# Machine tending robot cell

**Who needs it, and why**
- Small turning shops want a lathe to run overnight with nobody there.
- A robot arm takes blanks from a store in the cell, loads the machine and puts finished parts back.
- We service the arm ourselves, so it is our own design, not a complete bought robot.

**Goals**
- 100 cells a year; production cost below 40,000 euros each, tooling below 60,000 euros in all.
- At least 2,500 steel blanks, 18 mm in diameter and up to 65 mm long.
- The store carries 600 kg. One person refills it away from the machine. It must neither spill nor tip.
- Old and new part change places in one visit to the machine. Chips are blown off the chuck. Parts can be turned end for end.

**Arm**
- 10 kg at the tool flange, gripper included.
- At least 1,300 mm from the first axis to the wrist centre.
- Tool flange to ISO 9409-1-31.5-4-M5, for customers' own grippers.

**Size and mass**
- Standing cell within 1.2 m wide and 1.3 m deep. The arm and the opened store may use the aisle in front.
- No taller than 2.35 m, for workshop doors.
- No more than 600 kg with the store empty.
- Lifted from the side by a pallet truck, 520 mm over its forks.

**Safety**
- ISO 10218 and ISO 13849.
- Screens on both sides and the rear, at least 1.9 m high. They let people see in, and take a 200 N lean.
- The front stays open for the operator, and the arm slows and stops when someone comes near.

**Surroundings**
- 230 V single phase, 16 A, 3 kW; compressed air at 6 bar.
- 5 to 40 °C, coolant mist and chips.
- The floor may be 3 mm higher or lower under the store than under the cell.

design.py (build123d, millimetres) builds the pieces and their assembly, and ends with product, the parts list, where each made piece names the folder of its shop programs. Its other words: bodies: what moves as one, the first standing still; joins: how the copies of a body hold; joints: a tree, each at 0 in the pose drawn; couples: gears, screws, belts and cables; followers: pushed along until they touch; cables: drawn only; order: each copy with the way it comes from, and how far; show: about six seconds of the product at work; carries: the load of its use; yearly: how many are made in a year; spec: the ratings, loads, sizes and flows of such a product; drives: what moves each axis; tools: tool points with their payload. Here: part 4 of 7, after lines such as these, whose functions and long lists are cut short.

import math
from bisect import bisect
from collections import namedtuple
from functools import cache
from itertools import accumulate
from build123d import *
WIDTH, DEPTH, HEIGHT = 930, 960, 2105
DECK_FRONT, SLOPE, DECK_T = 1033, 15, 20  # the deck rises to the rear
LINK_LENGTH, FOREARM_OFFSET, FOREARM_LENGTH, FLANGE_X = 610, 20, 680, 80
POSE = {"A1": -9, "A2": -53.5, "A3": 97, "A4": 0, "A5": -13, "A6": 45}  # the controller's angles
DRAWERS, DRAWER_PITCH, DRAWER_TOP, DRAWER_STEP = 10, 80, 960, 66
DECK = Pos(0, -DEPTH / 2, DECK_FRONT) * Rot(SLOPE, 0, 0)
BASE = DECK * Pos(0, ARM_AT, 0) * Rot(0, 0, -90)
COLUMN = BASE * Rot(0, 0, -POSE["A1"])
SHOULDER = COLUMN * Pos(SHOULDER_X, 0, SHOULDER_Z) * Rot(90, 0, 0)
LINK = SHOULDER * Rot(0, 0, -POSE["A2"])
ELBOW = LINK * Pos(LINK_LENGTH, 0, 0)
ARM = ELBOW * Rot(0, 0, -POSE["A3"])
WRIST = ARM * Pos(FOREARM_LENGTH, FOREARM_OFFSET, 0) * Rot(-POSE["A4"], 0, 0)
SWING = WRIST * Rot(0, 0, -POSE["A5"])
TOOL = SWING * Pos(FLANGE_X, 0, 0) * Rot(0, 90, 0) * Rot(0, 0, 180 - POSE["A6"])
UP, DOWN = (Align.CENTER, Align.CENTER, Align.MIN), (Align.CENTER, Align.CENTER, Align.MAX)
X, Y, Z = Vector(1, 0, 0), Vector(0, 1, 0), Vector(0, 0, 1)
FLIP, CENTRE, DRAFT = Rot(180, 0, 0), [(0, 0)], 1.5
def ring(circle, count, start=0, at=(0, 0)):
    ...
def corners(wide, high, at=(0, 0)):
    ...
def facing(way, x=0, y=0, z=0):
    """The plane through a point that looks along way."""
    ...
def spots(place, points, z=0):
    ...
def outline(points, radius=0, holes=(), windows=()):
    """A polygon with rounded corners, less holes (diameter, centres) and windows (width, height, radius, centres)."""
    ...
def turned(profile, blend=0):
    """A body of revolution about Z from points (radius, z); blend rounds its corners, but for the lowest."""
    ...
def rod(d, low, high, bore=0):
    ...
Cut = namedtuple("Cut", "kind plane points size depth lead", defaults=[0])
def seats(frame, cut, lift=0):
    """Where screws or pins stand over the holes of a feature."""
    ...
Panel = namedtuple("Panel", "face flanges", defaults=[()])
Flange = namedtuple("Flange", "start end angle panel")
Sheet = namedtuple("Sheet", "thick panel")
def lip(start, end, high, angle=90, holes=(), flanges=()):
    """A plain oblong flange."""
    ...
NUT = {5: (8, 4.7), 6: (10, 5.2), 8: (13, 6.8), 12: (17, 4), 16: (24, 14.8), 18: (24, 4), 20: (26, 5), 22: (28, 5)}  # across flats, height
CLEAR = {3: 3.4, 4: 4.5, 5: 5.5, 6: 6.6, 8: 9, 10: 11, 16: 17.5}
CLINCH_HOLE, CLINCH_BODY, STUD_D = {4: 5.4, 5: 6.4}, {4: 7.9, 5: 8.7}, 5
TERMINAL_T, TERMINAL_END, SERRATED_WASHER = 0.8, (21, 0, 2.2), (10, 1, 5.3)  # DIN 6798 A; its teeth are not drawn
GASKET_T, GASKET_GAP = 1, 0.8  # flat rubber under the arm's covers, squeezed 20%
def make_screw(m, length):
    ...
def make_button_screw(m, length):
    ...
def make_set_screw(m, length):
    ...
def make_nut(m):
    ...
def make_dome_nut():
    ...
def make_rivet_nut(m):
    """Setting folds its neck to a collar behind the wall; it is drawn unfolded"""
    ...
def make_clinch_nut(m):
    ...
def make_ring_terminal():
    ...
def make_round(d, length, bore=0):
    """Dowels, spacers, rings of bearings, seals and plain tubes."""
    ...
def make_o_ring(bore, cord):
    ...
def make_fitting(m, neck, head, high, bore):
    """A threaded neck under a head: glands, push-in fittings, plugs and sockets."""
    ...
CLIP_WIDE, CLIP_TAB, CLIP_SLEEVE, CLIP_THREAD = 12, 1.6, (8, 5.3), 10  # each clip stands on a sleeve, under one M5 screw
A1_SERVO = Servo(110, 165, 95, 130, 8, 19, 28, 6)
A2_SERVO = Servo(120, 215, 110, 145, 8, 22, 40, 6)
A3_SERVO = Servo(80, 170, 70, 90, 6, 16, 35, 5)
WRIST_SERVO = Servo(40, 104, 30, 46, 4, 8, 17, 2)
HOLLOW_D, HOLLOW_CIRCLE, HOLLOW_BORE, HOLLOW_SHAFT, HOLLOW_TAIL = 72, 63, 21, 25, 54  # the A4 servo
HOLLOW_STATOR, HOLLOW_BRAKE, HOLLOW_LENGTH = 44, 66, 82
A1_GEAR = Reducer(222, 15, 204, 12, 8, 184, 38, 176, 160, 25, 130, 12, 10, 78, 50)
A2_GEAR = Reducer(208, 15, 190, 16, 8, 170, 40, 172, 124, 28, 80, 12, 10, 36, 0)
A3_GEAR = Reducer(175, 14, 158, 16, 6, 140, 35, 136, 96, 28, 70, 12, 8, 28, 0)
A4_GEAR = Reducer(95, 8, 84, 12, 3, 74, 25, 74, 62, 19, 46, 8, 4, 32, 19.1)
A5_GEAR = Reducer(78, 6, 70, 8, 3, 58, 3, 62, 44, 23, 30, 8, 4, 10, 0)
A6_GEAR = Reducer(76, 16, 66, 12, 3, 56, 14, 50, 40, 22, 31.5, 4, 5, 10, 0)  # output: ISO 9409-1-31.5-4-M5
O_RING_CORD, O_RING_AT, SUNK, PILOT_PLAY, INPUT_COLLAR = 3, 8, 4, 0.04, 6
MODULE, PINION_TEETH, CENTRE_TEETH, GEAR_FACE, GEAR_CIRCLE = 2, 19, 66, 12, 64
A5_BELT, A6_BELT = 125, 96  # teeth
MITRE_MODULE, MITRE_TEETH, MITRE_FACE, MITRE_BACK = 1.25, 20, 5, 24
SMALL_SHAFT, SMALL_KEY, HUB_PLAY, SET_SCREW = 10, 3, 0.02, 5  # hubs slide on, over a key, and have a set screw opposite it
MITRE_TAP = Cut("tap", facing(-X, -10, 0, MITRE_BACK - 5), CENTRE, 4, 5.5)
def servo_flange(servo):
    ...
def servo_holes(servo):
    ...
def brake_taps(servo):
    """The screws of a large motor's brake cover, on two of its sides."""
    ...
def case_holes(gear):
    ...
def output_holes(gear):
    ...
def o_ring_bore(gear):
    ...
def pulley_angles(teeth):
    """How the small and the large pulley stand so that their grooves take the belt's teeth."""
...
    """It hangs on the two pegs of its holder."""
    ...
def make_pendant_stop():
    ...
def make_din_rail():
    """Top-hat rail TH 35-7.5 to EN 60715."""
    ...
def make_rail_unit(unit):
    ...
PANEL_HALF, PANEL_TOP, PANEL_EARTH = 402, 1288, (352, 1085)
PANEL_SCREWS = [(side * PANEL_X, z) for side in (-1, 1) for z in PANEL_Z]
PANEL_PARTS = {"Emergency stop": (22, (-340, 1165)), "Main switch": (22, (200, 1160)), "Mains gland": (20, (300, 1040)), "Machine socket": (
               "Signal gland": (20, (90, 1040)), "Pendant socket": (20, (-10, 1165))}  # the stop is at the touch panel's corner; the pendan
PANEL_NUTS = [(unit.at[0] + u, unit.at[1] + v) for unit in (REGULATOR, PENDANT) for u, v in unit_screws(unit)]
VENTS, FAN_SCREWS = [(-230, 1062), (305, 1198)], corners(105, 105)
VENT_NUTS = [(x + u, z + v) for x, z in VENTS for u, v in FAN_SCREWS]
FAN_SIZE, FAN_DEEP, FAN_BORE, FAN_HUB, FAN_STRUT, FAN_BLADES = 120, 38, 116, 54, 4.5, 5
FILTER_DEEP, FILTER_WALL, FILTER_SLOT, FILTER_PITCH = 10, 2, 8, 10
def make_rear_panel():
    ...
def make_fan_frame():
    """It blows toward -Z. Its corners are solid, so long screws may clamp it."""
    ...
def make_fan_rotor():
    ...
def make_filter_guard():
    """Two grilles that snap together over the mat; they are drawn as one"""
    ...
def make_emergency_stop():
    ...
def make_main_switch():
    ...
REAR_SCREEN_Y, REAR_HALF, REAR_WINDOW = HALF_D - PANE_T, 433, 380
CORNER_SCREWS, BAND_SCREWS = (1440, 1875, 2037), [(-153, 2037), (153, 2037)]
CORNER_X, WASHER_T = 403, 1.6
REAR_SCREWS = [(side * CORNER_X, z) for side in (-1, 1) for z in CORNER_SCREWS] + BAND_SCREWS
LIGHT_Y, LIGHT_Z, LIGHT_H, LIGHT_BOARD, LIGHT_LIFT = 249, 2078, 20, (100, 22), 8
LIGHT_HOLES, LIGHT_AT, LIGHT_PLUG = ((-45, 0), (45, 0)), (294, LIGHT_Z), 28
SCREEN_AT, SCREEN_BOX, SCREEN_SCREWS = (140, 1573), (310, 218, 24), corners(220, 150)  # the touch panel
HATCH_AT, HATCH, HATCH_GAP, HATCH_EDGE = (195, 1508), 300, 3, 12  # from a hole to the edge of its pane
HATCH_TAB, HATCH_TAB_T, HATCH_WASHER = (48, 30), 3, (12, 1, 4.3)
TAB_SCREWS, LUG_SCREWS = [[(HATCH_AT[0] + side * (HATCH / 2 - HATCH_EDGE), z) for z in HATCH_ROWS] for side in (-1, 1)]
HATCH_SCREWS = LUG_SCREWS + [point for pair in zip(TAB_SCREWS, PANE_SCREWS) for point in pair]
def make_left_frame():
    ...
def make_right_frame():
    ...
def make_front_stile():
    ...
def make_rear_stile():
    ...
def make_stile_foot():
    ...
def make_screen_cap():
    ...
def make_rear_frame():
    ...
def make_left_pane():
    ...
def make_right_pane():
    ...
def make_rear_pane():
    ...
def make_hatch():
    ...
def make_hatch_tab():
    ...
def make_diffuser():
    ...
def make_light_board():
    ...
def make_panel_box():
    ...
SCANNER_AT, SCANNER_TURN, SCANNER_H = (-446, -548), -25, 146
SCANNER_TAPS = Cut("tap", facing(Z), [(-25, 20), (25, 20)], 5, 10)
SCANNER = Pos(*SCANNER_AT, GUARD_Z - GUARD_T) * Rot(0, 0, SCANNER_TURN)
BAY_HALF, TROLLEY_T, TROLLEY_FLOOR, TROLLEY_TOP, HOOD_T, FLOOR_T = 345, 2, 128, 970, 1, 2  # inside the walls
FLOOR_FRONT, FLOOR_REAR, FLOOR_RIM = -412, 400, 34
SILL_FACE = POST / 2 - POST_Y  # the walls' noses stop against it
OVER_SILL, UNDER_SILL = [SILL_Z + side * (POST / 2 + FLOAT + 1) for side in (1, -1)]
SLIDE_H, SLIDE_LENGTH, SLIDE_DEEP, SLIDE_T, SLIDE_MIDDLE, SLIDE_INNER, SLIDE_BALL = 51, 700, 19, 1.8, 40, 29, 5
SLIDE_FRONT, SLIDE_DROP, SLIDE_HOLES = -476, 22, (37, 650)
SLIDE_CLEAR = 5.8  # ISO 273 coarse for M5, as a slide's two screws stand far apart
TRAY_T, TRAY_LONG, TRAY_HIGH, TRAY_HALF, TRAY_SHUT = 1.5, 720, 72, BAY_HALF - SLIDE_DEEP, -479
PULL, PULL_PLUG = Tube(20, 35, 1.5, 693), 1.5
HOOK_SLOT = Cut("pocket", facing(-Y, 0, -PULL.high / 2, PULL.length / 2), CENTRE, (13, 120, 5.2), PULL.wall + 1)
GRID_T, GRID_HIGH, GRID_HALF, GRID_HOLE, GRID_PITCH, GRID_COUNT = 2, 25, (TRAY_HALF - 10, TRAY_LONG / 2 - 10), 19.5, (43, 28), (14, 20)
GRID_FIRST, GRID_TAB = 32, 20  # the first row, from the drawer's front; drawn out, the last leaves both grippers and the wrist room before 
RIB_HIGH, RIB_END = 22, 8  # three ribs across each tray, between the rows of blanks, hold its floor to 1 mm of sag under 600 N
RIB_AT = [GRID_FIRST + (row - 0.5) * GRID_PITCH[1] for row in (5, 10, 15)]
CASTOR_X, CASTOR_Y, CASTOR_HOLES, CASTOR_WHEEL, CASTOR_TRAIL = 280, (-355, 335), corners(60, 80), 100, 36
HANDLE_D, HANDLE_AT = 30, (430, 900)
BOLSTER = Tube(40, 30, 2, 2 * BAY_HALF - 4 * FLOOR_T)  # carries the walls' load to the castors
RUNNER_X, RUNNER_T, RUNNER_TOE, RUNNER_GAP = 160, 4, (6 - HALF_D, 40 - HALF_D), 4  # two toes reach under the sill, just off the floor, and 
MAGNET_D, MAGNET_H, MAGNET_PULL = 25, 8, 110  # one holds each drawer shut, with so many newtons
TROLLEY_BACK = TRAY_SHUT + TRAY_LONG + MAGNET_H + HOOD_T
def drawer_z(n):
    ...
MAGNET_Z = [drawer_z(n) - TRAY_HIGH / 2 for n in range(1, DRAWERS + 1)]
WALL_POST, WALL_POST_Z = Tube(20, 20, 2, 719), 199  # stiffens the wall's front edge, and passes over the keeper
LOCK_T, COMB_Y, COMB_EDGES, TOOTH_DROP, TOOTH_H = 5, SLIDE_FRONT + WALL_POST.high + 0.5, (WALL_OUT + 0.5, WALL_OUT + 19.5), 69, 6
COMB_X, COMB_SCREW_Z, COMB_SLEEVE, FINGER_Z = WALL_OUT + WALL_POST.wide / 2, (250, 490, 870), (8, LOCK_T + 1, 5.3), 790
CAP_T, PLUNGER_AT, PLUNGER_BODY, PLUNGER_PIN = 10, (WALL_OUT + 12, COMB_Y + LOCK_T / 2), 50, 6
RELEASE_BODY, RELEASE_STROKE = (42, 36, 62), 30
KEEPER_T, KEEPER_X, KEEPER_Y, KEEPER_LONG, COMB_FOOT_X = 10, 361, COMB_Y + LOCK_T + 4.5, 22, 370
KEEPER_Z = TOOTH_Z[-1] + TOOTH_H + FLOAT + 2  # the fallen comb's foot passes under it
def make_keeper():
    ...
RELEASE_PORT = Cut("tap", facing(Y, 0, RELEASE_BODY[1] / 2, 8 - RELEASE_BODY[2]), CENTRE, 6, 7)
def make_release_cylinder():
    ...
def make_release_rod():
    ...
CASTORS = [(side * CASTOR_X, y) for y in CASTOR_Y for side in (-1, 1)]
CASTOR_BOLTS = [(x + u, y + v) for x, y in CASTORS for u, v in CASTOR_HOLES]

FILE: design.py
def trolley_floor_sheet():
    w, gap, high = BAY_HALF, 2 * FLOOR_T + 1, LOCATOR_Z - TROLLEY_FLOOR
    slots = [(wide, 12.6 + 2 * FLOAT, 6, [(w - gap + side * LOCATOR_X, high)]) for side, wide in ((-1, 12.4), (1, 18))]  # one locator sets the trolley sideways; neither takes its weight
    front = outline(corners(2 * (w - gap), FLOOR_RIM, (w - gap, FLOOR_RIM / 2)), windows=slots)
    rims = [lip((-w, FLOOR_FRONT + gap), (-w, FLOOR_REAR), FLOOR_RIM), lip((w, FLOOR_REAR), (w, FLOOR_FRONT + gap), FLOOR_RIM),
            Flange((w - gap, FLOOR_FRONT), (gap - w, FLOOR_FRONT), 90, Panel(front))]
    return Sheet(FLOOR_T, Panel(outline([(-w, FLOOR_FRONT), (w, FLOOR_FRONT), (w, FLOOR_REAR), (-w, FLOOR_REAR)], holes=[(CLEAR[8], CASTOR_BOLTS)]), rims))


@cache
def make_trolley_floor():
    return folded(trolley_floor_sheet())


def trolley_hood_sheet():
    """Top and back, seen from below."""
    top = outline([(-BAY_HALF, -TROLLEY_BACK), (BAY_HALF, -TROLLEY_BACK), (BAY_HALF, -SLIDE_FRONT), (-BAY_HALF, -SLIDE_FRONT)])
    holes = [(CLEAR[5], [(BAY_HALF, TROLLEY_TOP - z) for z in MAGNET_Z])]
    return Sheet(HOOD_T, Panel(top, [lip((BAY_HALF, -TROLLEY_BACK), (-BAY_HALF, -TROLLEY_BACK), TROLLEY_TOP - OVER_SILL, holes=holes)]))


@cache
def make_trolley_hood():
    return folded(trolley_hood_sheet())


@cache
def make_bolster():
    return sawn(BOLSTER)


def runner_sheet():
    """A beam on edge under both bolsters; its sole is folded over."""
    (tip, heel), (front, rear) = RUNNER_TOE, CASTOR_Y
    end = rear + BOLSTER.wide / 2
    beam = outline([(tip, RUNNER_GAP), (heel, RUNNER_GAP), (heel, 24), (front, TROLLEY_FLOOR - 62), (end, TROLLEY_FLOOR - 14), (end, TROLLEY_FLOOR),
                    (FLOOR_FRONT + 6, TROLLEY_FLOOR), (FLOOR_FRONT, UNDER_SILL), (tip + 20, UNDER_SILL), (tip, UNDER_SILL - 20)])
    return Sheet(RUNNER_T, Panel(beam, [lip((heel, RUNNER_GAP), (tip, RUNNER_GAP), 26)]))


@cache
def make_runner():
    return folded(runner_sheet())


def catch_bar_sheet():
    """A channel up the trolley's back, behind the magnets"""
    low, high, half = TROLLEY_FLOOR + FLOOR_T, TROLLEY_TOP - 3, 25
    web = outline([(-half, low), (half, low), (half, high), (-half, high)], holes=[(CLEAR[5], [(0, z) for z in MAGNET_Z])])
    return Sheet(TROLLEY_T, Panel(web, [lip((-half, low), (-half, high), 22), lip((half, high), (half, low), 22)]))


@cache
def make_catch_bar():
    return folded(catch_bar_sheet())


@cache
def make_magnet():
    with BuildPart() as magnet:
        add([rod(MAGNET_D, 0, MAGNET_H), rod(5, -8, 0)])
    return magnet.part


@cache
def make_handle():
    return make_round(HANDLE_D, 2 * BAY_HALF, HANDLE_D - 4)


@cache
def make_castor(trail, tread):
    """Fork and plate, with the plate's face on z = 0; a swivel castor has trail and a brake pedal."""
    axle = (trail, CASTOR_WHEEL / 2 - TROLLEY_FLOOR)
    half = tread / 2 + 2 + tread // 10  # to the outside of its cheeks
    with BuildPart() as fork:
        extrude(outline(corners(85, 105), 8, [(CLEAR[8], CASTOR_HOLES)]), amount=-4)
        add(rod(52, -22, 0))
        extrude(Plane.YZ * outline([(-26, -18), (26 + trail, -18), (trail + 14, axle[1] - 12), (trail - 14, axle[1] - 12)], 4), amount=half, both=True)
        with Locations((0, 0, -22)):
            Box(tread + 4, 200, 100, align=DOWN, mode=Mode.SUBTRACT)
        with Locations(Pos(0, *axle) * Rot(0, 90, 0)):
            Cylinder(6, 2 * half + 6)
        if trail:
            with Locations((0, trail + 42, -20)):
                Box(30, 44, 4)
    return fork.part


@cache
def make_wheel(tread):
    r, half, hub = CASTOR_WHEEL / 2, tread / 2, tread / 2 + 1.9
    with BuildPart() as wheel:
        add(turned([(6.05, -hub), (14, -hub), (14, -8), (38, -8), (38, -half), (r - 2, -half), (r, 4 - half), (r, half - 4), (r - 2, half), (38, half), (38, 8), (14, 8), (14, hub), (6.05, hub)]))
    return wheel.part


@cache
def make_knob():
    with BuildPart() as knob:
        add(turned([(0, -16), (3, -16), (3, 0), (8, 0), (8, 12), (20, 15), (20, 24), (0, 26)]))
        with PolarLocations(25, 6):
            Cylinder(9, 60, mode=Mode.SUBTRACT)
    return knob.part


def slide_rail(high, web, lip_z, turned_in, back, front):
    """A rolled channel along X; its web lies at z = web."""
    t, way, half = SLIDE_T, math.copysign(1, lip_z - web), high / 2
    side = [(half, web), (half, lip_z), (half - t - turned_in, lip_z), *([(half - t - turned_in, lip_z - way * t), (half - t, lip_z - way * t)] if turned_in else []), (half - t, web + way * t)]
    with BuildPart() as rail:
        extrude(Plane.YZ.offset(back) * outline(side + [(-y, z) for y, z in side[::-1]]), amount=front - back, dir=X)
    return rail.part


def ball_rows(outer, inner, x, long, play=0):
    return [Pos(x, side * (outer + inner - 2 * SLIDE_T) / 4, 11.6) * Rot(0, 90, 0) * rod(SLIDE_BALL + play, -long / 2, long / 2) for side in (-1, 1)]


OUTER_RAIL_TAPS = Cut("tap", facing(-Z), [(-y, 0) for y in SLIDE_HOLES], 5, 6)
INNER_RAIL_TAPS = Cut("tap", facing(Z, z=SLIDE_DEEP), [(-y, 0) for y in SLIDE_HOLES], 5, 6.5)


@cache
def make_outer_rail():
    with BuildPart() as rail:
        add(slide_rail(SLIDE_H, 0, SLIDE_DEEP - 2.5, 1.5, -SLIDE_LENGTH, 0))
        add(ball_rows(SLIDE_H, SLIDE_MIDDLE, -SLIDE_LENGTH / 2, SLIDE_LENGTH, 0.1), mode=Mode.SUBTRACT)
        with Locations(*OUTER_RAIL_TAPS.points):
            Cylinder(4.5, OUTER_RAIL_TAPS.depth, align=UP)  # pressed-in nuts
            Hole(2.5)
    return rail.part


@cache
def make_middle_slide_rail():
    with BuildPart() as rail:
        add(slide_rail(SLIDE_MIDDLE, 6.5, SLIDE_DEEP - 2, 1.5, 3 - SLIDE_LENGTH, -1))
        add(ball_rows(SLIDE_H, SLIDE_MIDDLE, -0.74 * SLIDE_LENGTH, 0.44 * SLIDE_LENGTH))
        add(ball_rows(SLIDE_MIDDLE, SLIDE_INNER, -0.26 * SLIDE_LENGTH, 0.44 * SLIDE_LENGTH))
        add([facing(X, 0, y, 6.7).location * rod(3, 3 - SLIDE_LENGTH, -1) for y in (-10, 10)])  # beads
        with Locations((-110, 0), (-400, 0)):
            Hole(4)
    return rail.part


@cache
def make_inner_rail():
    with BuildPart() as rail:
        add(slide_rail(SLIDE_INNER, SLIDE_DEEP, 8.8, 0, 3 - SLIDE_LENGTH, 0))
        add(ball_rows(SLIDE_MIDDLE, SLIDE_INNER, -SLIDE_LENGTH / 2, SLIDE_LENGTH, 0.1), mode=Mode.SUBTRACT)
        with Locations(*[(x, 0, SLIDE_DEEP) for x, _ in INNER_RAIL_TAPS.points]):
            Cylinder(4.5, INNER_RAIL_TAPS.depth, align=DOWN)
            Hole(2.5)
        with Locations((-122, 0)):
            Hole(4)
    return rail.part


TRAY_SCREWS = [SLIDE_FRONT - TRAY_SHUT + y for y in SLIDE_HOLES]


def tray_sheet():
    w, gap, wall = TRAY_HALF, 2 * TRAY_T + 1, TRAY_HIGH - 2
    screws = TRAY_HIGH - SLIDE_DROP
    front = outline([(w - gap - BAY_HALF, 0), (w - gap + BAY_HALF, 0), (w - gap + BAY_HALF, TRAY_HIGH), (w - gap - BAY_HALF, TRAY_HIGH)])
    walls = [lip((-w, gap), (-w, TRAY_LONG - gap), wall, holes=[(SLIDE_CLEAR, [(y - gap, screws) for y in TRAY_SCREWS])]),
             lip((w, TRAY_LONG - gap), (w, gap), wall, holes=[(SLIDE_CLEAR, [(TRAY_LONG - gap - y, screws) for y in TRAY_SCREWS])]),
             lip((gap - w, TRAY_LONG), (w - gap, TRAY_LONG), wall), Flange((w - gap, 0), (gap - w, 0), 90, Panel(front))]
    (x, y), long, wide = [half - GRID_T / 2 for half in GRID_HALF], GRID_TAB + 0.4, GRID_T + 1.4
    slots = [(long, wide, 0.5, [(0, TRAY_LONG / 2 + side * y) for side in (-1, 1)]), (wide, long, 0.5, [(side * x, TRAY_LONG / 2) for side in (-1, 1)])]  # for the grid's tabs
    return Sheet(TRAY_T, Panel(outline([(-w, 0), (w, 0), (w, TRAY_LONG), (-w, TRAY_LONG)], windows=slots), walls))


@cache
def make_tray():
    return folded(tray_sheet())


def tray_rib_sheet():
    """It stands on the floor from wall to wall; its low ends pass under the grid's legs."""
    end, bend, foot = TRAY_HALF - TRAY_T, 2 * TRAY_T, GRID_HALF[0] - GRID_T - 4
    edge = [(end - bend, 0), (end, bend), (end, RIB_END), (foot, RIB_END), (foot - RIB_HIGH + RIB_END, RIB_HIGH)]
    return Sheet(TRAY_T, Panel(outline(edge + [(-x, z) for x, z in edge[::-1]])))


@cache
def make_tray_rib():
    return folded(tray_rib_sheet())


@cache
def make_pull():
    return sawn(PULL, [HOOK_SLOT])


@cache
def make_tube_plug(tube):
    """Its ribs, 0.5 wider than the tube's bore, are drawn as one plain shank"""
    with BuildPart() as plug:
        extrude(outline(corners(tube.wide, tube.high), 2 * tube.wall), amount=PULL_PLUG)
        extrude(outline(corners(tube.wide - 2 * tube.wall + 0.02, tube.high - 2 * tube.wall + 0.02), tube.wall + 0.5), amount=-12)
        extrude(outline(corners(tube.wide - 7, tube.high - 7), 1), amount=-12, mode=Mode.SUBTRACT)
    return plug.part


def grid_sheet():
    """Seen from below. The folded edges are its legs, and a tab on each locates it in the tray."""
    (columns, rows), (across, along), (w, long), gap = GRID_COUNT, GRID_PITCH, GRID_HALF, 2 * GRID_T + 1
    holes = [((i - (columns - 1) / 2 + (j % 2 - 0.5) / 2) * across, TRAY_LONG / 2 - GRID_FIRST - j * along) for i in range(columns) for j in range(rows)]

    def leg(start, end, ribs=()):
        middle = math.dist(start, end) / 2
        edge = [(middle, 0), (middle, GRID_HIGH), (GRID_TAB / 2, GRID_HIGH), (GRID_TAB / 2, GRID_HIGH + TRAY_T)]
        notches = [(TRAY_T + 4, 2 * RIB_END + 4, 1, [(middle + u, GRID_HIGH)]) for u in ribs]
        return Flange(start, end, 90, Panel(outline([(middle + side * u, v) for side in (1, -1) for u, v in edge[::side]], windows=notches)))
    legs = [leg((side * (gap - w), side * long), (side * (w - gap), side * long)) for side in (1, -1)]
    legs += [leg((side * w, side * (long - gap)), (side * w, side * (gap - long)), [side * (y - TRAY_LONG / 2) for y in RIB_AT]) for side in (1, -1)]
    return Sheet(GRID_T, Panel(outline(corners(2 * w, 2 * long), holes=[(GRID_HOLE, holes)]), legs))


@cache
def make_grid():
    return folded(grid_sheet())


# ---------------------------------------------------------------- where the pieces stand
def left_wall(x):
    return Plane((-x, 0, 0), x_dir=Y, z_dir=X).location


def right_wall(x):
    return Plane((x, 0, 0), x_dir=-Y, z_dir=-X).location


def rear_wall(y):
    return Plane((0, y, 0), x_dir=X, z_dir=-Y).location


def across(x, y, z):
    """For a tube that lies along X."""
    return Plane((x, y, z), x_dir=Y, z_dir=X).location


def slide_place(n, side, share=0.0):
    return Plane((side * BAY_HALF, SLIDE_FRONT - share * n * DRAWER_STEP, drawer_z(n) - SLIDE_DROP), x_dir=-Y, z_dir=-side * X).location


def drawer_place(n):
    return Pos(0, TRAY_SHUT - n * DRAWER_STEP, drawer_z(n) - TRAY_HIGH)


def motor_screws(place, servo):
    return [p * FLIP for p in spots(place, servo_holes(servo), -servo_flange(servo))]


NUMBERS, SIDES, RAIL_Z = range(1, DRAWERS + 1), (-1, 1), -DECK_T - RAIL_H / 2
SHELF, SHELF_TOP = Pos(0, 0, SHELF_Z), Pos(0, 0, SHELF_Z + SKIN_T)
TOUCH = right_wall(-HALF_W) * Pos(-SCREEN_AT[0], SCREEN_AT[1])
LIGHT = left_wall(SCREEN_X) * Pos(*LIGHT_AT)
GUARD = Pos(*SCANNER_AT, GUARD_Z) * FLIP
PLATE = BASE * BASE_REAR.offset(GASKET_GAP).location * Rot(0, 0, 180)
A1_UNIT = COLUMN * Pos(0, 0, A1_SEAT) * FLIP
A1_WHEEL = COLUMN * Rot(0, 0, A1_MOTOR_ANGLE + 180 / CENTRE_TEETH)
CENTRE_GEAR = A1_WHEEL * Pos(0, 0, GEAR_Z - CENTRE_GEAR_SEAT)
A1_SHAFT = COLUMN * Pos(*A1_MOTOR_AT) * Rot(0, 0, A1_MOTOR_ANGLE + 180)
A1_MOTOR = COLUMN * Pos(*A1_MOTOR_AT, COLUMN_TOP) * Rot(0, 0, A1_MOTOR_ANGLE + 90) * FLIP
A2_UNIT, A2_MOTOR = SHOULDER * Pos(0, 0, A2_SEAT), SHOULDER * Pos(0, 0, A2_MOTOR_SEAT) * Rot(0, 0, -90)
A3_UNIT, A3_MOTOR = ARM * Pos(0, 0, A3_SEAT), ARM * Pos(0, 0, A3_MOTOR_SEAT)
A4_UNIT, A4_OUTPUT = ARM * ARM_FRONT.location, WRIST * facing(X, A4_SEAT - FOREARM_LENGTH).location
A4_MOTOR = A4_UNIT * Pos(0, 0, -A4_GEAR.back)
A5_UNIT, A6_UNIT = WRIST * Pos(0, 0, A5_FLANGE_Z) * FLIP, SWING * SWING_NOSE.location
WRIST_SIDES, CARRIER = (WRIST, WRIST * FLIP), SWING * FLIP  # A5 is driven on the right, A6 on the left
WRIST_MOTORS = [side * Pos(x, 0, WRIST_SIDE) for side, x in zip(WRIST_SIDES, (A5_MOTOR_X, A6_MOTOR_X))]
WRIST_ROTORS = [motor * Rot(0, 0, pulley_angles(teeth)[0]) for motor, teeth in zip(WRIST_MOTORS, (A5_BELT, A6_BELT))]
A5_SHAFT, A6_SHAFT = [side * Rot(0, 0, pulley_angles(teeth)[1]) for side, teeth in zip(WRIST_SIDES, (A5_BELT, A6_BELT))]
A6_WHEEL = SWING * Rot(0, 90, 0) * Rot(0, 0, 180 / MITRE_TEETH - pulley_angles(A6_BELT)[1] + POSE["A5"])
MOTOR_CAP, ARM_COVER = ARM * CAP_TAPS.plane.offset(GASKET_GAP).location * Rot(0, 0, CAP_TURN), ARM * COVER_TAPS.plane.offset(GASKET_GAP).location
A3_PLUGS = A3_MOTOR * facing(X, A3_SERVO.square / 2, 0, -0.74 * A3_SERVO.length).location
A4_PLUGS = A4_MOTOR * Pos(0, 0, -HOLLOW_LENGTH) * FLIP * Rot(0, 0, 90)
UNDER = Pos(0, 0, -GASKET_GAP)
A1_PINION, MITRE_GEARS = A1_SHAFT * Pos(0, 0, GEAR_Z - 2.5), [A6_SHAFT, A6_WHEEL]
PULLEYS = [rotor * Pos(0, 0, BELT_Z - WRIST_SIDE) for rotor in WRIST_ROTORS] + [shaft * Pos(0, 0, BELT_Z) for shaft in (A5_SHAFT, A6_SHAFT)]
LOOM, STAY, HOSE_BRACKET = COLUMN * LOOM_SEAT, COLUMN * STAY_TAPS.plane.location, ARM * BRACKET_TAPS.plane.location
HOOK = TOOL * HOOK_TAPS.plane.location
HOOK_TIP = HOOK * Pos(0, HOOK_END) * Rot(HOOK_BEND, 0, 0) * Pos(0, HOOK_LIP - 4, HOOK_T)
GRIPPERS = [TOOL * seat for seat in GRIPPER_SEATS]
JAWS = [gripper * Rot(0, 0, turn) for gripper in GRIPPERS for turn in (0, 180)]
LOW_HOLDERS = [STAY * STAY_HOLDER.plane.location, *[LINK * taps.plane.location for taps in LINK_PAD_TAPS], TOOL * TAB_SEAT]
TALL_HOLDERS = [frame * taps.plane.location * Rot(0, 0, 180) for frame, taps in ((ARM, ARM_HOLDER_TAPS), (WRIST, WRIST_HOLDER_TAPS))]
HOSE_CLAMP = HOSE_BRACKET * BRACKET_SEAT
POSTS = [(side * POST_X, end * POST_Y) for end in SIDES for side in SIDES]
GUIDES = [Pos(side * INNER_X, 0, GUIDE_Z) * Rot(0, 0, 90 * side) for side in SIDES]
GUIDE_SEATS = [p for guide in GUIDES for p in spots(guide * facing(Y).location, GUIDE_SCREWS)]
PANEL_PLACES = {name: Plane((x, HALF_D, z), x_dir=X, z_dir=Y).location for name, (m, (x, z)) in PANEL_PARTS.items()}
EARTH_POINTS = [(SHELF * Pos(*EARTH_AT) * Rot(0, 0, 180), SKIN_T), (rear_wall(HALF_D) * Pos(*PANEL_EARTH) * Rot(0, 0, 90), SKIN_T), (PLATE * Pos(*PLATE_EARTH) * Rot(0, 0, 180), PLATE_T)]

BONDS = [*seats(BASE, BASE_EARTH_TAPS), seats(DECK, DECK_EARTH_TAP)[0] * Rot(0, 0, -90)]
DOCK = SHELF * Pos(*DOCK_AT)
HOME = facing(Y, HOME_X, FLOOR_FRONT - HOME_GAP - HOME_SWITCH[1], HOME_Z).location
SILL_BUSH = Pos(HOME_X, HOME_LEAD - POST_Y, SILL_Z - POST / 2) * FLIP
REGULATOR_SEAT, PENDANT_SEAT = [facing(Y, unit.at[0], HALF_D, unit.at[1]).location for unit in (REGULATOR, PENDANT)]
FAN, OUTLET = [facing(Y, x, HALF_D, z).location for x, z in VENTS]
FILTERS = [FAN * Pos(0, 0, FAN_DEEP), OUTLET]
RELEASE, PLUNGER = Pos(*RELEASE_AT, SILL_Z - POST / 2), Pos(*PLUNGER_AT, WALL_POST_Z + WALL_POST.length)
COMB_SEATS = [facing(Y, COMB_X, SLIDE_FRONT + WALL_POST.high, z).location for z in COMB_SCREW_Z]
LOCK_SEATS = [drawer_place(n) * left_wall(-TRAY_HALF) * Pos(0, TRAY_HIGH - TOOTH_DROP) for n in NUMBERS]

# Pieces with several copies.
PLACES = {
    "Rear post": [Pos(x, y, POST_FOOT) for x, y in POSTS[2:]],
    "Side rail": [DECK * Plane((side * POST_X, SIDE_RAIL_START, RAIL_Z), x_dir=-X, z_dir=Y).location for side in SIDES],
    "Cross rail": [DECK * across(-INNER_X, s, RAIL_Z) for s in CROSS_RAILS[::2]],
    "Low rail": [Plane((side * POST_X, -side * LOW_RAIL.length / 2, LOW_RAIL_Z), x_dir=-side * X, z_dir=side * Y).location for side in SIDES],
    "Foot plate": [Pos(x, y, POST_FOOT - FOOT_PLATE_T) for x, y in POSTS],
    "Levelling foot": [Pos(x, y, 0) for x, y in POSTS],
    "Foot base": [Pos(x, y, 0) * Rot(0, 0, math.copysign(45 if y < 0 else 15, x)) for x, y in POSTS],  # the anchors lie in the empty bay and behind the cell, in a drill's reach
    "Sill rivet nut": [p * FLIP for p in spots(RELEASE, RELEASE_SCREWS)],
    "Panel nut": spots(rear_wall(HALF_D), PANEL_NUTS, SKIN_T),
    "Vent nut": spots(rear_wall(HALF_D), VENT_NUTS, SKIN_T),
    "Filter guard": FILTERS,
    "Filter mat": [p * Pos(0, 0, FILTER_WALL) for p in FILTERS],
    "Bay bush": [facing(-Y, BULKHEAD_BUSH[0], SHELF_FRONT - 1.5, BULKHEAD_BUSH[1]).location, facing(X, SKIN_T - INNER_X, *CHEEK_BUSH).location],
    "Wall post": [Pos(side * COMB_X, SLIDE_FRONT + WALL_POST.high / 2, WALL_POST_Z) for side in SIDES],
    "Comb rivet nut": COMB_SEATS,
    "Comb sleeve": COMB_SEATS,
    "Comb washer": [p * Pos(0, 0, COMB_SLEEVE[1]) for p in COMB_SEATS],
    "Drawer catch": LOCK_SEATS,
    "Lock rail": LOCK_SEATS,
    "Deck rivet nut": spots(DECK, DECK_SCREWS, -DECK_T),
    "Post rivet nut": [*[facing(-Y, u - POST_X, SKIN_T - HALF_D, GUARD_SCREW_Z).location for u, _ in GUARD_HOLES], *[facing(Y, side * LOCK_X, HALF_D - SKIN_T, LOCK_Z).location for side in SIDES]],
    "Guide rivet nut": GUIDE_SEATS,
    "Guide sleeve": GUIDE_SEATS,
    "Guide washer": [p * Pos(0, 0, GUIDE_SLEEVE[1]) for p in GUIDE_SEATS],
    "Panel rivet nut": [facing(Y, x, HALF_D - SKIN_T, z).location for x, z in PANEL_SCREWS],
    "Shelf nut": [p * FLIP for p in spots(SHELF, SHELF_NUTS)],
    "Earth stud": [place for place, _ in EARTH_POINTS],
    "Ring terminal": [place * Pos(0, 0, sheet) for place, sheet in EARTH_POINTS] + [place * Pos(0, 0, SERRATED_WASHER[1]) for place in BONDS],
    "Earth nut": [place * Pos(0, 0, sheet + TERMINAL_T) for place, sheet in EARTH_POINTS],
    "Serrated washer": BONDS,
    "Dock switch nut": [DOCK * Pos(0, 0, SKIN_T), DOCK * FLIP],
    "Foot nut": [Pos(x, y, POST_FOOT - FOOT_PLATE_T - NUT[16][1]) for x, y in POSTS],
    "Locator": [facing(Y, side * LOCATOR_X, SILL_FACE, LOCATOR_Z).location for side in SIDES],
    "Trolley guide": GUIDES,
    "Tube fitting": [*seats(DECK, DECK_AIR_TAPS), *[p * FLIP for p in seats(DECK, DECK_AIR_TAPS, -DECK_T)], *seats(STATION, TURNER_PORTS), *seats(RELEASE, RELEASE_PORT)],
    "Switch nut": [PANEL_PLACES[name] * Pos(0, 0, -SKIN_T) * FLIP for name in ("Emergency stop", "Main switch")],
    "Gland nut": [PANEL_PLACES[name] * Pos(0, 0, -SKIN_T) * FLIP for name in ("Mains gland", "Machine socket", "Signal gland", "Pendant socket")],
    "Front stile": [Pos(side * STILE_X, -STILE_Y, deck_z(-STILE_Y, -SCREEN_FOOT_T)) for side in SIDES],
    "Rear stile": [Pos(side * STILE_X, STILE_Y, deck_z(STILE_Y, -SCREEN_FOOT_T)) for side in SIDES],
    "Stile foot": spots(DECK, STILE_FEET),
    "Screen cap": [Pos(0, 0, HEIGHT) * Rot(0, 180, 0), Pos(0, 0, SCREEN_TOP)],
    "Hatch tab": spots(left_wall(-SCREEN_X), TAB_SCREWS, -HATCH_TAB_T),
    "Hatch nut": [left_wall(-SCREEN_X) * Pos(*at, -SCREEN_T if at in LUG_SCREWS else -HATCH_TAB_T) * FLIP for at in HATCH_SCREWS],
    "Hatch washer": spots(left_wall(-HALF_W), HATCH_SCREWS),
    "Post grommet": [facing(way, -POST_X, y, z).location for way, y, z in zip((-Y, Y), (-HALF_D, SILL_FACE), SCANNER_CABLE_Z)],
    "Pane washer": [p * FLIP for p in spots(rear_wall(HALF_D), REAR_SCREWS)],
    "Corner nut": spots(rear_wall(REAR_SCREEN_Y - 2 * SCREEN_T), REAR_SCREWS[:6]),
    "Band nut": spots(rear_wall(REAR_SCREEN_Y - SCREEN_T), BAND_SCREWS),
    "Light standoff": spots(LIGHT, LIGHT_HOLES),
    "Bolster": [across(-BOLSTER.length / 2, y, TROLLEY_FLOOR + FLOOR_T + BOLSTER.high / 2) for y in CASTOR_Y],
    "Outrigger": [left_wall(RUNNER_T / 2 - side * RUNNER_X) for side in SIDES],
    "Drawer magnet": [facing(-Y, 0, TROLLEY_BACK - HOOD_T, z).location for z in MAGNET_Z],
    "Magnet nut": [facing(Y, 0, TROLLEY_BACK + TROLLEY_T, z).location for z in MAGNET_Z],
    "Fixed castor fork": [Pos(x, y, TROLLEY_FLOOR) for x, y in CASTORS[:2]],
    "Swivel castor fork": [Pos(x, y, TROLLEY_FLOOR) for x, y in CASTORS[2:]],
    "Fixed castor wheel": [across(x, y, CASTOR_WHEEL / 2) for x, y in CASTORS[:2]],
    "Swivel castor wheel": [across(x, y + CASTOR_TRAIL, CASTOR_WHEEL / 2) for x, y in CASTORS[2:]],
    "Castor nut": [Pos(x, y, TROLLEY_FLOOR - 4) * FLIP for x, y in CASTOR_BOLTS],
    "Lock knob": [facing(Y, side * LOCK_X, HALF_D, LOCK_Z).location for side in SIDES],
    "Slide outer rail": [slide_place(n, side) for n in NUMBERS for side in SIDES],
    "Slide middle rail": [slide_place(n, side, 0.5) for n in NUMBERS for side in SIDES],
    "Slide inner rail": [slide_place(n, side, 1) for n in NUMBERS for side in SIDES],
    "Drawer tray": [drawer_place(n) for n in NUMBERS],
    "Tray rib": [drawer_place(n) * Pos(0, 0, TRAY_T) * rear_wall(y + TRAY_T / 2) for n in NUMBERS for y in RIB_AT],
    "Drawer rail": [drawer_place(n) * across(-PULL.length / 2, -PULL.wide / 2, TRAY_HIGH - PULL.high / 2) for n in NUMBERS],
    "Rail plug": [drawer_place(n) * across(side * PULL.length / 2, -PULL.wide / 2, TRAY_HIGH - PULL.high / 2) * Rot(90 - 90 * side, 0, 0) for n in NUMBERS for side in SIDES],
    "Grid plate": [drawer_place(n) * Pos(0, TRAY_LONG / 2, TRAY_T + GRID_HIGH) * FLIP for n in NUMBERS],
    "Base washer": [p * FLIP for p in spots(BASE, corners(BOLT_SQUARE, BOLT_SQUARE), -DECK_T)],
    "Base nut": [p * FLIP for p in spots(BASE, corners(BOLT_SQUARE, BOLT_SQUARE), -DECK_T - 3)],
    "Resolver board standoff": [p * FLIP for p in spots(PLATE * Pos(*RDC_AT), RDC_HOLES, PLATE_T)],
    "Loom clip sleeve": seats(BASE, LOOM_CLIP_TAP),
    "Loom clip": seats(BASE, LOOM_CLIP_TAP, LOOM_CLIP_DROP),
    "Hose clip sleeve": seats(LINK, HOSE_CLIP_TAPS),
    "Hose clip": seats(LINK, HOSE_CLIP_TAPS, HOSE_CLIP_LIFT),
    "Wrist motor stator": WRIST_MOTORS,
    "Wrist motor brake": WRIST_MOTORS,
    "Wrist motor resolver": WRIST_MOTORS,
    "Wrist motor rotor": WRIST_ROTORS,
    "Wrist motor sockets": [motor * Pos(0, 0, -WRIST_SERVO.length) * FLIP for motor in WRIST_MOTORS],
    "A5 buffer": seats(WRIST, A5_STOP_SEATS, -1),
    "Type plate rivet": seats(WRIST, TYPE_HOLES, TYPE_PLATE_T),
    "Motor plate": WRIST_MOTORS,
    "Motor pulley": PULLEYS[:2],
    "Wrist gasket": [side * Pos(0, 0, WRIST_SIDE) for side in WRIST_SIDES],
    "Wrist cover": [side * Pos(0, 0, WRIST_SIDE + GASKET_GAP) for side in WRIST_SIDES],
    "Pinion bearing inner ring": [CARRIER * Pos(0, 0, z) for z in (CARRIER_IN, CARRIER_OUT - SMALL_BEARING[2])],
    "Pinion bearing outer ring": [CARRIER * Pos(0, 0, z) for z in (CARRIER_IN, CARRIER_OUT - SMALL_BEARING[2])],
    "Pinion key": seats(A6_SHAFT, SHAFT_CUTS[0], -SHAFT_CUTS[0].depth),
    "Mitre gear": MITRE_GEARS,
    "Conduit holder": LOW_HOLDERS,
    "Conduit holder latch": [holder * Pos(0, 0, LOW_HOLDER) * Rot(turn, 0, 0) for holder, turn in zip(LOW_HOLDERS, (90, 90, 90, 0))],
    "Tall holder": TALL_HOLDERS,
    "Tall holder latch": [holder * Pos(0, 0, TALL_HOLDER) for holder in TALL_HOLDERS],
    "Holder nut": [p * FLIP for holder, sheet in ((LOW_HOLDERS[3], TAB_T), (HOSE_CLAMP, BRACKET_T)) for p in spots(holder, HOLDER_SCREWS, -sheet)],
    "Cable tie": [TOOL * Pos(x, 0, z) * Rot(0, lean, 0) for x, z, lean in TOOL_TIES],
    "Gripper body": GRIPPERS,
    "Gripper jaw": JAWS,
    "Finger": JAWS,
    "Finger dowel": [jaw * Pos(*FINGER_PIN[0], JAW_TOP - 6) for jaw in JAWS],
    "Gripper dowel": [gripper * Pos(*GRIPPER_PINS[0], -6) for gripper in GRIPPERS],
    "Gripper diamond pin": [gripper * Pos(*GRIPPER_PINS[1], -6) * Rot(0, 0, math.degrees(math.atan2(*GRIPPER_PINS[0][::-1]))) for gripper in GRIPPERS],
    "Nozzle": [TOOL * Plane((NOZZLE_X, 0, NOZZLE_Z), x_dir=way, z_dir=way.cross(Z)).location for way in (Y, -Y)],
    "Air fitting": [*seats(GRIPPERS[0], GRIPPER_PORTS[0]), *seats(GRIPPERS[1], GRIPPER_PORTS[1]), *seats(TOOL, AIR_TAP)],
}

CAP, BUTTON, GRUB = "ISO4762", "ISO7380", "ISO4026"
SCREWS = {  # standard, thread, length, places; all but the earth connections are set with medium-strength threadlocker
    "Guide screw": (CAP, 6, 30, [p * Pos(0, 0, WASHER_T) for p in PLACES["Guide washer"]]),
    "Deck screw": (CAP, 8, 30, seats(DECK, DECK_CUTS[1])),
    "Shelf screw": (BUTTON, 5, 8, [p for unit in (CONTROLLER, VALVES) for p in spots(SHELF_TOP * Pos(*unit.at), unit_screws(unit), 3)] + spots(SHELF_TOP * Pos(*RAIL_AT), RAIL_SCREWS, 1)),
    "Panel unit screw": (BUTTON, 5, 8, [p for seat, unit in ((REGULATOR_SEAT, REGULATOR), (PENDANT_SEAT, PENDANT)) for p in spots(seat, unit_screws(unit), 3)]),
    "Fan screw": (CAP, 4, 55, spots(FILTERS[0], FAN_SCREWS, FILTER_DEEP)),
    "Outlet screw": (CAP, 4, 16, spots(FILTERS[1], FAN_SCREWS, FILTER_DEEP)),
    "Release screw": (CAP, 5, 75, [p * FLIP for p in spots(RELEASE, RELEASE_SCREWS, -RELEASE_BODY[2])]),
    "Comb screw": (BUTTON, 5, 20, [p * Pos(0, 0, 1.2) for p in PLACES["Comb washer"]]),
    "Rear panel screw": (BUTTON, 5, 16, [p * FLIP for p in spots(rear_wall(HALF_D), PANEL_SCREWS)]),
    "Stile screw": (CAP, 10, 30, [p * FLIP for p in spots(DECK, STILE_FEET, -DECK_T)]),
    "Corner screw": (BUTTON, 6, 16, [p * Pos(0, 0, WASHER_T) for p in PLACES["Pane washer"][:6]]),
    "Band screw": (BUTTON, 6, 16, [p * Pos(0, 0, WASHER_T) for p in PLACES["Pane washer"][6:]]),
    "Hatch screw": (BUTTON, 4, 12, [p * Pos(0, 0, HATCH_WASHER[1]) for p in PLACES["Hatch washer"]]),
    "Light screw": (BUTTON, 3, 6, spots(LIGHT, LIGHT_HOLES, LIGHT_LIFT + BOARD_T)),
    "Touch panel screw": (BUTTON, 5, 12, [p * FLIP for p in spots(TOUCH, SCREEN_SCREWS, -PANE_T)]),
    "Guard screw": (BUTTON, 6, 20, [facing(-Y, u - POST_X, -HALF_D - GUARD_T, GUARD_SCREW_Z).location for u, _ in GUARD_HOLES]),
    "Scanner screw": (BUTTON, 5, 12, seats(SCANNER, SCANNER_TAPS, GUARD_T)),
    "Station screw": (CAP, 6, 12, seats(DECK, STATION_TAPS, STATION_T)),
    "Turner screw": (CAP, 4, 10, seats(STATION, TURNER_TAPS, STATION_T)),
    "Fork screw": (BUTTON, 4, 25, spots(STATION, CENTRE, POST_TOP + FORK_T)),
    "Castor bolt": (CAP, 8, 16, spots(Pos(0, 0, TROLLEY_FLOOR), CASTOR_BOLTS, FLOOR_T)),
    "Slide screw": (BUTTON, 5, 8, [p for side in SIDES for n in NUMBERS for p in seats(slide_place(n, side), OUTER_RAIL_TAPS, TROLLEY_T)]),
    "Tray screw": (BUTTON, 5, 8, [p for n in NUMBERS for side in SIDES for p in seats(slide_place(n, side, 1), INNER_RAIL_TAPS, TRAY_T)]),
    "Base bolt": (CAP, 16, 60, spots(BASE, corners(BOLT_SQUARE, BOLT_SQUARE), BOLT_SEAT)),
    "Earth screw": (BUTTON, 6, 8, seats(BASE, BASE_PLUG) + seats(BASE, BASE_SIDE_TAP)),  # they shut the base's spare earth points
    "Bonding screw": (BUTTON, 5, 10, [place * Pos(0, 0, SERRATED_WASHER[1] + TERMINAL_T) for place in BONDS]),
    "Connector plate screw": (CAP, 5, 12, seats(BASE, BASE_PLATE_TAPS, GASKET_GAP + PLATE_T)),
    "Plug screw": (CAP, 4, 10, seats(PLATE, SOCKET_TAPS, 5)),
    "Resolver board screw": (BUTTON, 3, 6, [p * FLIP for p in spots(PLATE * Pos(*RDC_AT), RDC_HOLES, PLATE_T - RDC_LIFT - BOARD_T)]),
    "Centre gear screw": (CAP, 5, 12, seats(CENTRE_GEAR, CENTRE_GEAR_CUTS[1])),
    "A1 case screw": (CAP, 8, 30, spots(A1_UNIT, case_holes(A1_GEAR), A1_GEAR.thick)),
    "A1 output screw": (CAP, 10, 35, spots(BASE * Pos(0, 0, BASE_CEILING) * FLIP, output_holes(A1_GEAR))),
    "A1 motor screw": (CAP, 8, 25, motor_screws(A1_MOTOR, A1_SERVO)),
    "Pinion screw": (GRUB, 4, 6, seats(A1_PINION, PINION_TAP)),
    "Loom guide screw": (CAP, 4, 10, seats(COLUMN, LOOM_TAPS, LOOM_FOOT)),
    "Loom clip screw": (CAP, 5, 80, seats(BASE, LOOM_CLIP_TAP, LOOM_CLIP_DROP + CLIP_TAB)),
    "Hose clip screw": (CAP, 5, 25, seats(LINK, HOSE_CLIP_TAPS, HOSE_CLIP_LIFT + CLIP_TAB)),
    "Hood screw": (CAP, 5, 40, seats(COLUMN, HOOD_TAPS, HOOD_H - 6)),
    "Stay screw": (CAP, 5, 12, seats(COLUMN, STAY_TAPS, STAY_T)),
    "A2 case screw": (CAP, 8, 30, spots(A2_UNIT, case_holes(A2_GEAR), A2_GEAR.thick)),
    "A2 motor screw": (CAP, 8, 25, motor_screws(A2_MOTOR, A2_SERVO)),
    "Brake cover screw": (BUTTON, 4, 6, [p for place, unit in ((A1_MOTOR, A1_SERVO), (A2_MOTOR, A2_SERVO)) for taps in brake_taps(unit) for p in seats(place, taps)]),
    "A2 buffer screw": (CAP, 5, 20, seats(LINK, LINK_STOP_TAPS, 10)),
    "A2 output screw": (CAP, 10, 30, spots(LINK, output_holes(A2_GEAR), LINK_FLOOR)),
    "Hub cap screw": (CAP, 5, 80, spots(LINK, HUB_CAP_TAPS.points, HUB_CAP_Z + HUB_CAP_SEAT)),
    "A3 output screw": (CAP, 8, 30, spots(ELBOW, output_holes(A3_GEAR), LINK_FLOOR)),
    "A3 case screw": (CAP, 6, 25, spots(A3_UNIT, case_holes(A3_GEAR), A3_GEAR.thick)),
    "A3 motor screw": (CAP, 6, 18, motor_screws(A3_MOTOR, A3_SERVO)),

    "Motor cap screw": (CAP, 4, 12, seats(ARM, CAP_TAPS, GASKET_GAP + CAP_FLANGE)),
    "A3 buffer screw": (CAP, 5, 20, seats(ARM, ELBOW_STOP_TAPS, 10)),
    "Arm cover screw": (CAP, 4, 12, seats(ARM, COVER_TAPS, GASKET_GAP + COVER_EDGE)),
    "Blanking screw": (GRUB, 5, 5, seats(ARM, USER_TAPS, -4.5)),
    "Hose bracket screw": (CAP, 5, 10, seats(ARM, BRACKET_TAPS, BRACKET_T)),
    "A4 motor screw": (CAP, 4, 50, [p * FLIP for p in spots(A4_MOTOR, ring(HOLLOW_CIRCLE, 4), -HOLLOW_STATOR)]),
    "A4 case screw": (CAP, 3, 16, spots(A4_UNIT, case_holes(A4_GEAR), A4_GEAR.thick)),
    "A4 output screw": (CAP, 4, 16, spots(A4_OUTPUT, output_holes(A4_GEAR), A4_GEAR.high - 2 + WRIST_WEB)),
    "A5 case screw": (CAP, 3, 12, spots(WRIST, case_holes(A5_GEAR), A5_FLANGE_Z)),
    "A5 output screw": (CAP, 4, 14, spots(CARRIER, output_holes(A5_GEAR), SWING_WEB - A5_OUT)),
    "Carrier screw": (CAP, 4, 20, seats(CARRIER, CARRIER_CUTS[1])),
    "Swing corner screw": (CAP, 4, 6, seats(SWING, SWING_CORNER_TAPS)),
    "A6 case screw": (CAP, 3, 20, spots(A6_UNIT, case_holes(A6_GEAR), A6_GEAR.thick - SUNK)),
    "Wrist motor screw": (CAP, 4, 8, [p for motor in WRIST_MOTORS for p in motor_screws(motor, WRIST_SERVO)]),
    "Motor plate screw": (CAP, 4, 10, [p for motor in WRIST_MOTORS for p in spots(motor, MOTOR_PLATE_SCREWS, MOTOR_PLATE_T)]),
    "Wrist cover screw": (CAP, 3, 12, [p for side in WRIST_SIDES for p in spots(side, WRIST_COVER_SCREWS, WRIST_SIDE + GASKET_GAP + COVER_FOOT)]),
    "Pulley screw": (GRUB, 3, SET_SCREW, [pulley * facing(-X, -shaft / 2 - SET_SCREW).location for pulley, shaft in zip(PULLEYS, [WRIST_SERVO.shaft] * 2 + [SMALL_SHAFT] * 2)]),
    "Mitre gear screw": (GRUB, 4, SET_SCREW, [p for gear in MITRE_GEARS for p in seats(gear, MITRE_TAP)]),
    "Holder screw": (CAP, 5, 16, [p for holder in (*LOW_HOLDERS[:3], *TALL_HOLDERS, HOSE_CLAMP) for p in spots(holder, HOLDER_SCREWS, HOLDER_FOOT)]),
    "Tab holder screw": (CAP, 5, 20, spots(LOW_HOLDERS[3], HOLDER_SCREWS, HOLDER_FOOT)),
    "Flange screw": (CAP, 5, 20, spots(TOOL, output_holes(A6_GEAR), EXTENSION_FLANGE)),
    "Adapter screw": (CAP, 8, 25, [TOOL * Pos(0, 0, ADAPTER_SCREW_Z)]),
    "Gripper screw": (CAP, 4, 30, [p for gripper in GRIPPERS for p in spots(gripper, GRIPPER_SCREWS, 23)]),
    "Finger screw": (CAP, 4, 20, [jaw * Pos(*FINGER_SCREW[0], FINGER_SEAT) for jaw in JAWS]),
    "Hook screw": (BUTTON, 5, 12, seats(TOOL, HOOK_TAPS, HOOK_T)),
}
PLACES |= {name: row[3] for name, row in SCREWS.items()}


def copies(name, piece):
    return [place * piece for place in PLACES[name]]


def screws(name):
    standard, m, length, _ = SCREWS[name]
    return copies(name, {CAP: make_screw, BUTTON: make_button_screw, GRUB: make_set_screw}[standard](m, length))


def rail_unit(name):
    return SHELF_TOP * Pos(*RAIL_AT) * Pos(*RAIL_UNITS[name].at) * make_rail_unit(RAIL_UNITS[name])


def o_ring(unit, gear):
    return unit * Pos(0, 0, -O_RING_AT) * make_o_ring(o_ring_bore(gear), O_RING_CORD)


if __name__ == "__main__":
    assembly = Compound(children=[
        Pos(*POSTS[0], POST_FOOT) * make_scanner_post(),  # Scanner post-1
        Pos(*POSTS[1], POST_FOOT) * make_front_post(),  # Front post-1
        *copies("Rear post", make_rear_post()),  # Rear post
        *copies("Side rail", make_side_rail()),  # Side rail
        *copies("Cross rail", make_cross_rail()),  # Cross rail
        DECK * across(-INNER_X, CROSS_RAILS[1], RAIL_Z) * make_middle_rail(),  # Middle rail-1
        *copies("Low rail", make_low_rail()),  # Low rail
        across(-INNER_X, -POST_Y, SILL_Z) * make_sill(),  # Sill-1
        *copies("Foot plate", make_foot_plate()),  # Foot plate
        *copies("Levelling foot", make_levelling_foot()),  # Levelling foot
        *copies("Foot base", make_foot_base()),  # Foot base
        *copies("Foot nut", make_nut(16)),  # Foot nut
        *copies("Deck rivet nut", make_rivet_nut(8)),  # Deck rivet nut
        *copies("Post rivet nut", make_rivet_nut(6)),  # Post rivet nut
        *copies("Guide rivet nut", make_rivet_nut(6)),  # Guide rivet nut
        *copies("Panel rivet nut", make_rivet_nut(5)),  # Panel rivet nut
        *copies("Sill rivet nut", make_rivet_nut(5)),  # Sill rivet nut
        Pos(KEEPER_X, KEEPER_Y, KEEPER_Z) * make_keeper(),  # Trolley keeper-1
        RELEASE * make_release_cylinder(),  # Release cylinder-1
        RELEASE * make_release_rod(),  # Release rod-1
        HOME * make_round(*HOME_SWITCH),  # Home switch-1
        facing(Y, HOME_X, SILL_FACE, HOME_Z).location * make_nut(18),  # Home switch nut-1
        SILL_BUSH * make_grommet(12, 6),  # Sill grommet-1
        *copies("Locator", make_locator()),  # Locator
        *copies("Trolley guide", make_guide()),  # Trolley guide
        *copies("Guide sleeve", make_round(*GUIDE_SLEEVE)),  # Guide sleeve
        *copies("Guide washer", make_round(12, WASHER_T, 6.4)),  # Guide washer
        left_wall(HALF_W) * make_left_skin(),  # Left skin-1
        right_wall(HALF_W) * make_right_skin(),  # Right skin-1
        rear_wall(SKIN_T - HALF_D) * make_surround(),  # Front surround-1
        DECK * make_deck(),  # Deck-1
        DECK * Pos(*DECK_GLAND) * make_grommet(ENTRY_D, DECK_T, ENTRY_CABLES),  # Deck grommet-1
        DECK * Pos(*DECK_HOLE) * make_grommet(14, DECK_T),  # Screen grommet-1
        *copies("Post grommet", make_grommet(12, 6)),  # Post grommet
        *copies("Tube fitting", make_fitting(6, 6, 10, 16, 3)),  # Tube fitting
        SHELF * make_shelf(),  # Shelf-1
        rear_wall(SHELF_FRONT) * make_bulkhead(),  # Bulkhead-1
        *copies("Bay bush", make_grommet(BAY_BUSH, 6)),  # Bay bush
        *copies("Shelf nut", make_clinch_nut(5)),  # Shelf nut
        *copies("Earth stud", make_round(STUD_D, 12)),  # Earth stud
        *copies("Ring terminal", make_ring_terminal()),  # Ring terminal
        *copies("Earth nut", make_nut(5)),  # Earth nut
        *copies("Serrated washer", make_round(*SERRATED_WASHER)),  # Serrated washer
        DOCK * Pos(0, 0, -NUT[18][1]) * make_round(*DOCK_SWITCH),  # Dock switch-1
        *copies("Dock switch nut", make_nut(18)),  # Dock switch nut
        SHELF_TOP * Pos(*CONTROLLER.at) * make_unit(CONTROLLER),  # Robot controller-1
        SHELF_TOP * Pos(*VALVES.at) * make_unit(VALVES),  # Valve block-1
        SHELF_TOP * Pos(*MOTOR_PLUG.at, CONTROLLER.high) * make_motor_plug(),  # Motor plug-1
        SHELF_TOP * Pos(*RAIL_AT) * make_din_rail(),  # Top-hat rail-1
        rail_unit("Power supply"),  # Power supply-1
        rail_unit("Safety controller"),  # Safety controller-1
        rail_unit("Network switch"),  # Network switch-1
        rail_unit("Breaker"),  # Breaker-1
        rail_unit("Earth terminals"),  # Earth terminals-1
        rear_wall(HALF_D) * make_rear_panel(),  # Rear panel-1
        PANEL_PLACES["Emergency stop"] * make_emergency_stop(),  # Emergency stop-1
        PANEL_PLACES["Main switch"] * make_main_switch(),  # Main switch-1
        PANEL_PLACES["Mains gland"] * make_fitting(20, 10, 24, 24, 10),  # Mains gland-1
        PANEL_PLACES["Machine socket"] * make_fitting(20, 12, 26, 18, 12),  # Machine socket-1
        PANEL_PLACES["Air inlet"] * make_fitting(12, 12, 17, 22, 8),  # Air inlet-1
        PANEL_PLACES["Signal gland"] * make_fitting(20, 10, 24, 24, 7),  # Signal gland-1
        PANEL_PLACES["Pendant socket"] * make_fitting(20, 12, 26, 18, 12),  # Pendant socket-1
        *copies("Panel nut", make_clinch_nut(5)),  # Panel nut
        *copies("Vent nut", make_clinch_nut(4)),  # Vent nut
        FAN * make_fan_frame(),  # Fan frame-1
        FAN * make_fan_rotor(),  # Fan rotor-1
        *copies("Filter guard", make_filter_guard()),  # Filter guard
        *copies("Filter mat", make_round(FAN_BORE, FILTER_DEEP - 2 * FILTER_WALL)),  # Filter mat
        REGULATOR_SEAT * make_unit(REGULATOR),  # Filter regulator-1
        PENDANT_SEAT * make_pendant_holder(),  # Pendant holder-1
        PENDANT_SEAT * make_pendant(),  # Pendant-1
        PENDANT_SEAT * Pos(*PENDANT_STOP, PENDANT_CRADLE + PENDANT.high) * make_pendant_stop(),  # Pendant stop-1
        *copies("Switch nut", make_nut(22)),  # Switch nut
        *copies("Gland nut", make_nut(20)),  # Gland nut
        PANEL_PLACES["Air inlet"] * Pos(0, 0, -SKIN_T) * FLIP * make_nut(12),  # Inlet nut-1
        left_wall(SCREEN_X) * make_left_frame(),  # Left frame-1
        right_wall(SCREEN_X) * make_right_frame(),  # Right frame-1
        rear_wall(REAR_SCREEN_Y) * make_rear_frame(),  # Rear frame-1
        *copies("Front stile", make_front_stile()),  # Front stile
        *copies("Rear stile", make_rear_stile()),  # Rear stile
        *copies("Stile foot", make_stile_foot()),  # Stile foot
        *copies("Screen cap", make_screen_cap()),  # Screen cap
        left_wall(HALF_W) * make_left_pane(),  # Left pane-1
        left_wall(-SCREEN_X) * make_right_pane(),  # Right pane-1
        rear_wall(HALF_D) * make_rear_pane(),  # Rear pane-1
        left_wall(-SCREEN_X) * Pos(*HATCH_AT) * make_hatch(),  # Hatch-1
        *copies("Hatch tab", make_hatch_tab()),  # Hatch tab
        *copies("Hatch nut", make_clinch_nut(4)),  # Hatch nut
        *copies("Hatch washer", make_round(*HATCH_WASHER)),  # Hatch washer
        *copies("Pane washer", make_round(18, WASHER_T, 6.4)),  # Pane washer
        *copies("Corner nut", make_dome_nut()),  # Corner nut
        *copies("Band nut", make_dome_nut()),  # Band nut
        Pos(-SCREEN_X, 0, LIGHT_Z - LIGHT_H / 2) * make_diffuser(),  # Diffuser-1
        *copies("Light standoff", make_round(STANDOFF_D, LIGHT_LIFT, 3)),  # Light standoff
        LIGHT * Pos(0, 0, LIGHT_LIFT + BOARD_T) * FLIP * make_light_board(),  # Light board-1
        TOUCH * make_panel_box(),  # Panel box-1
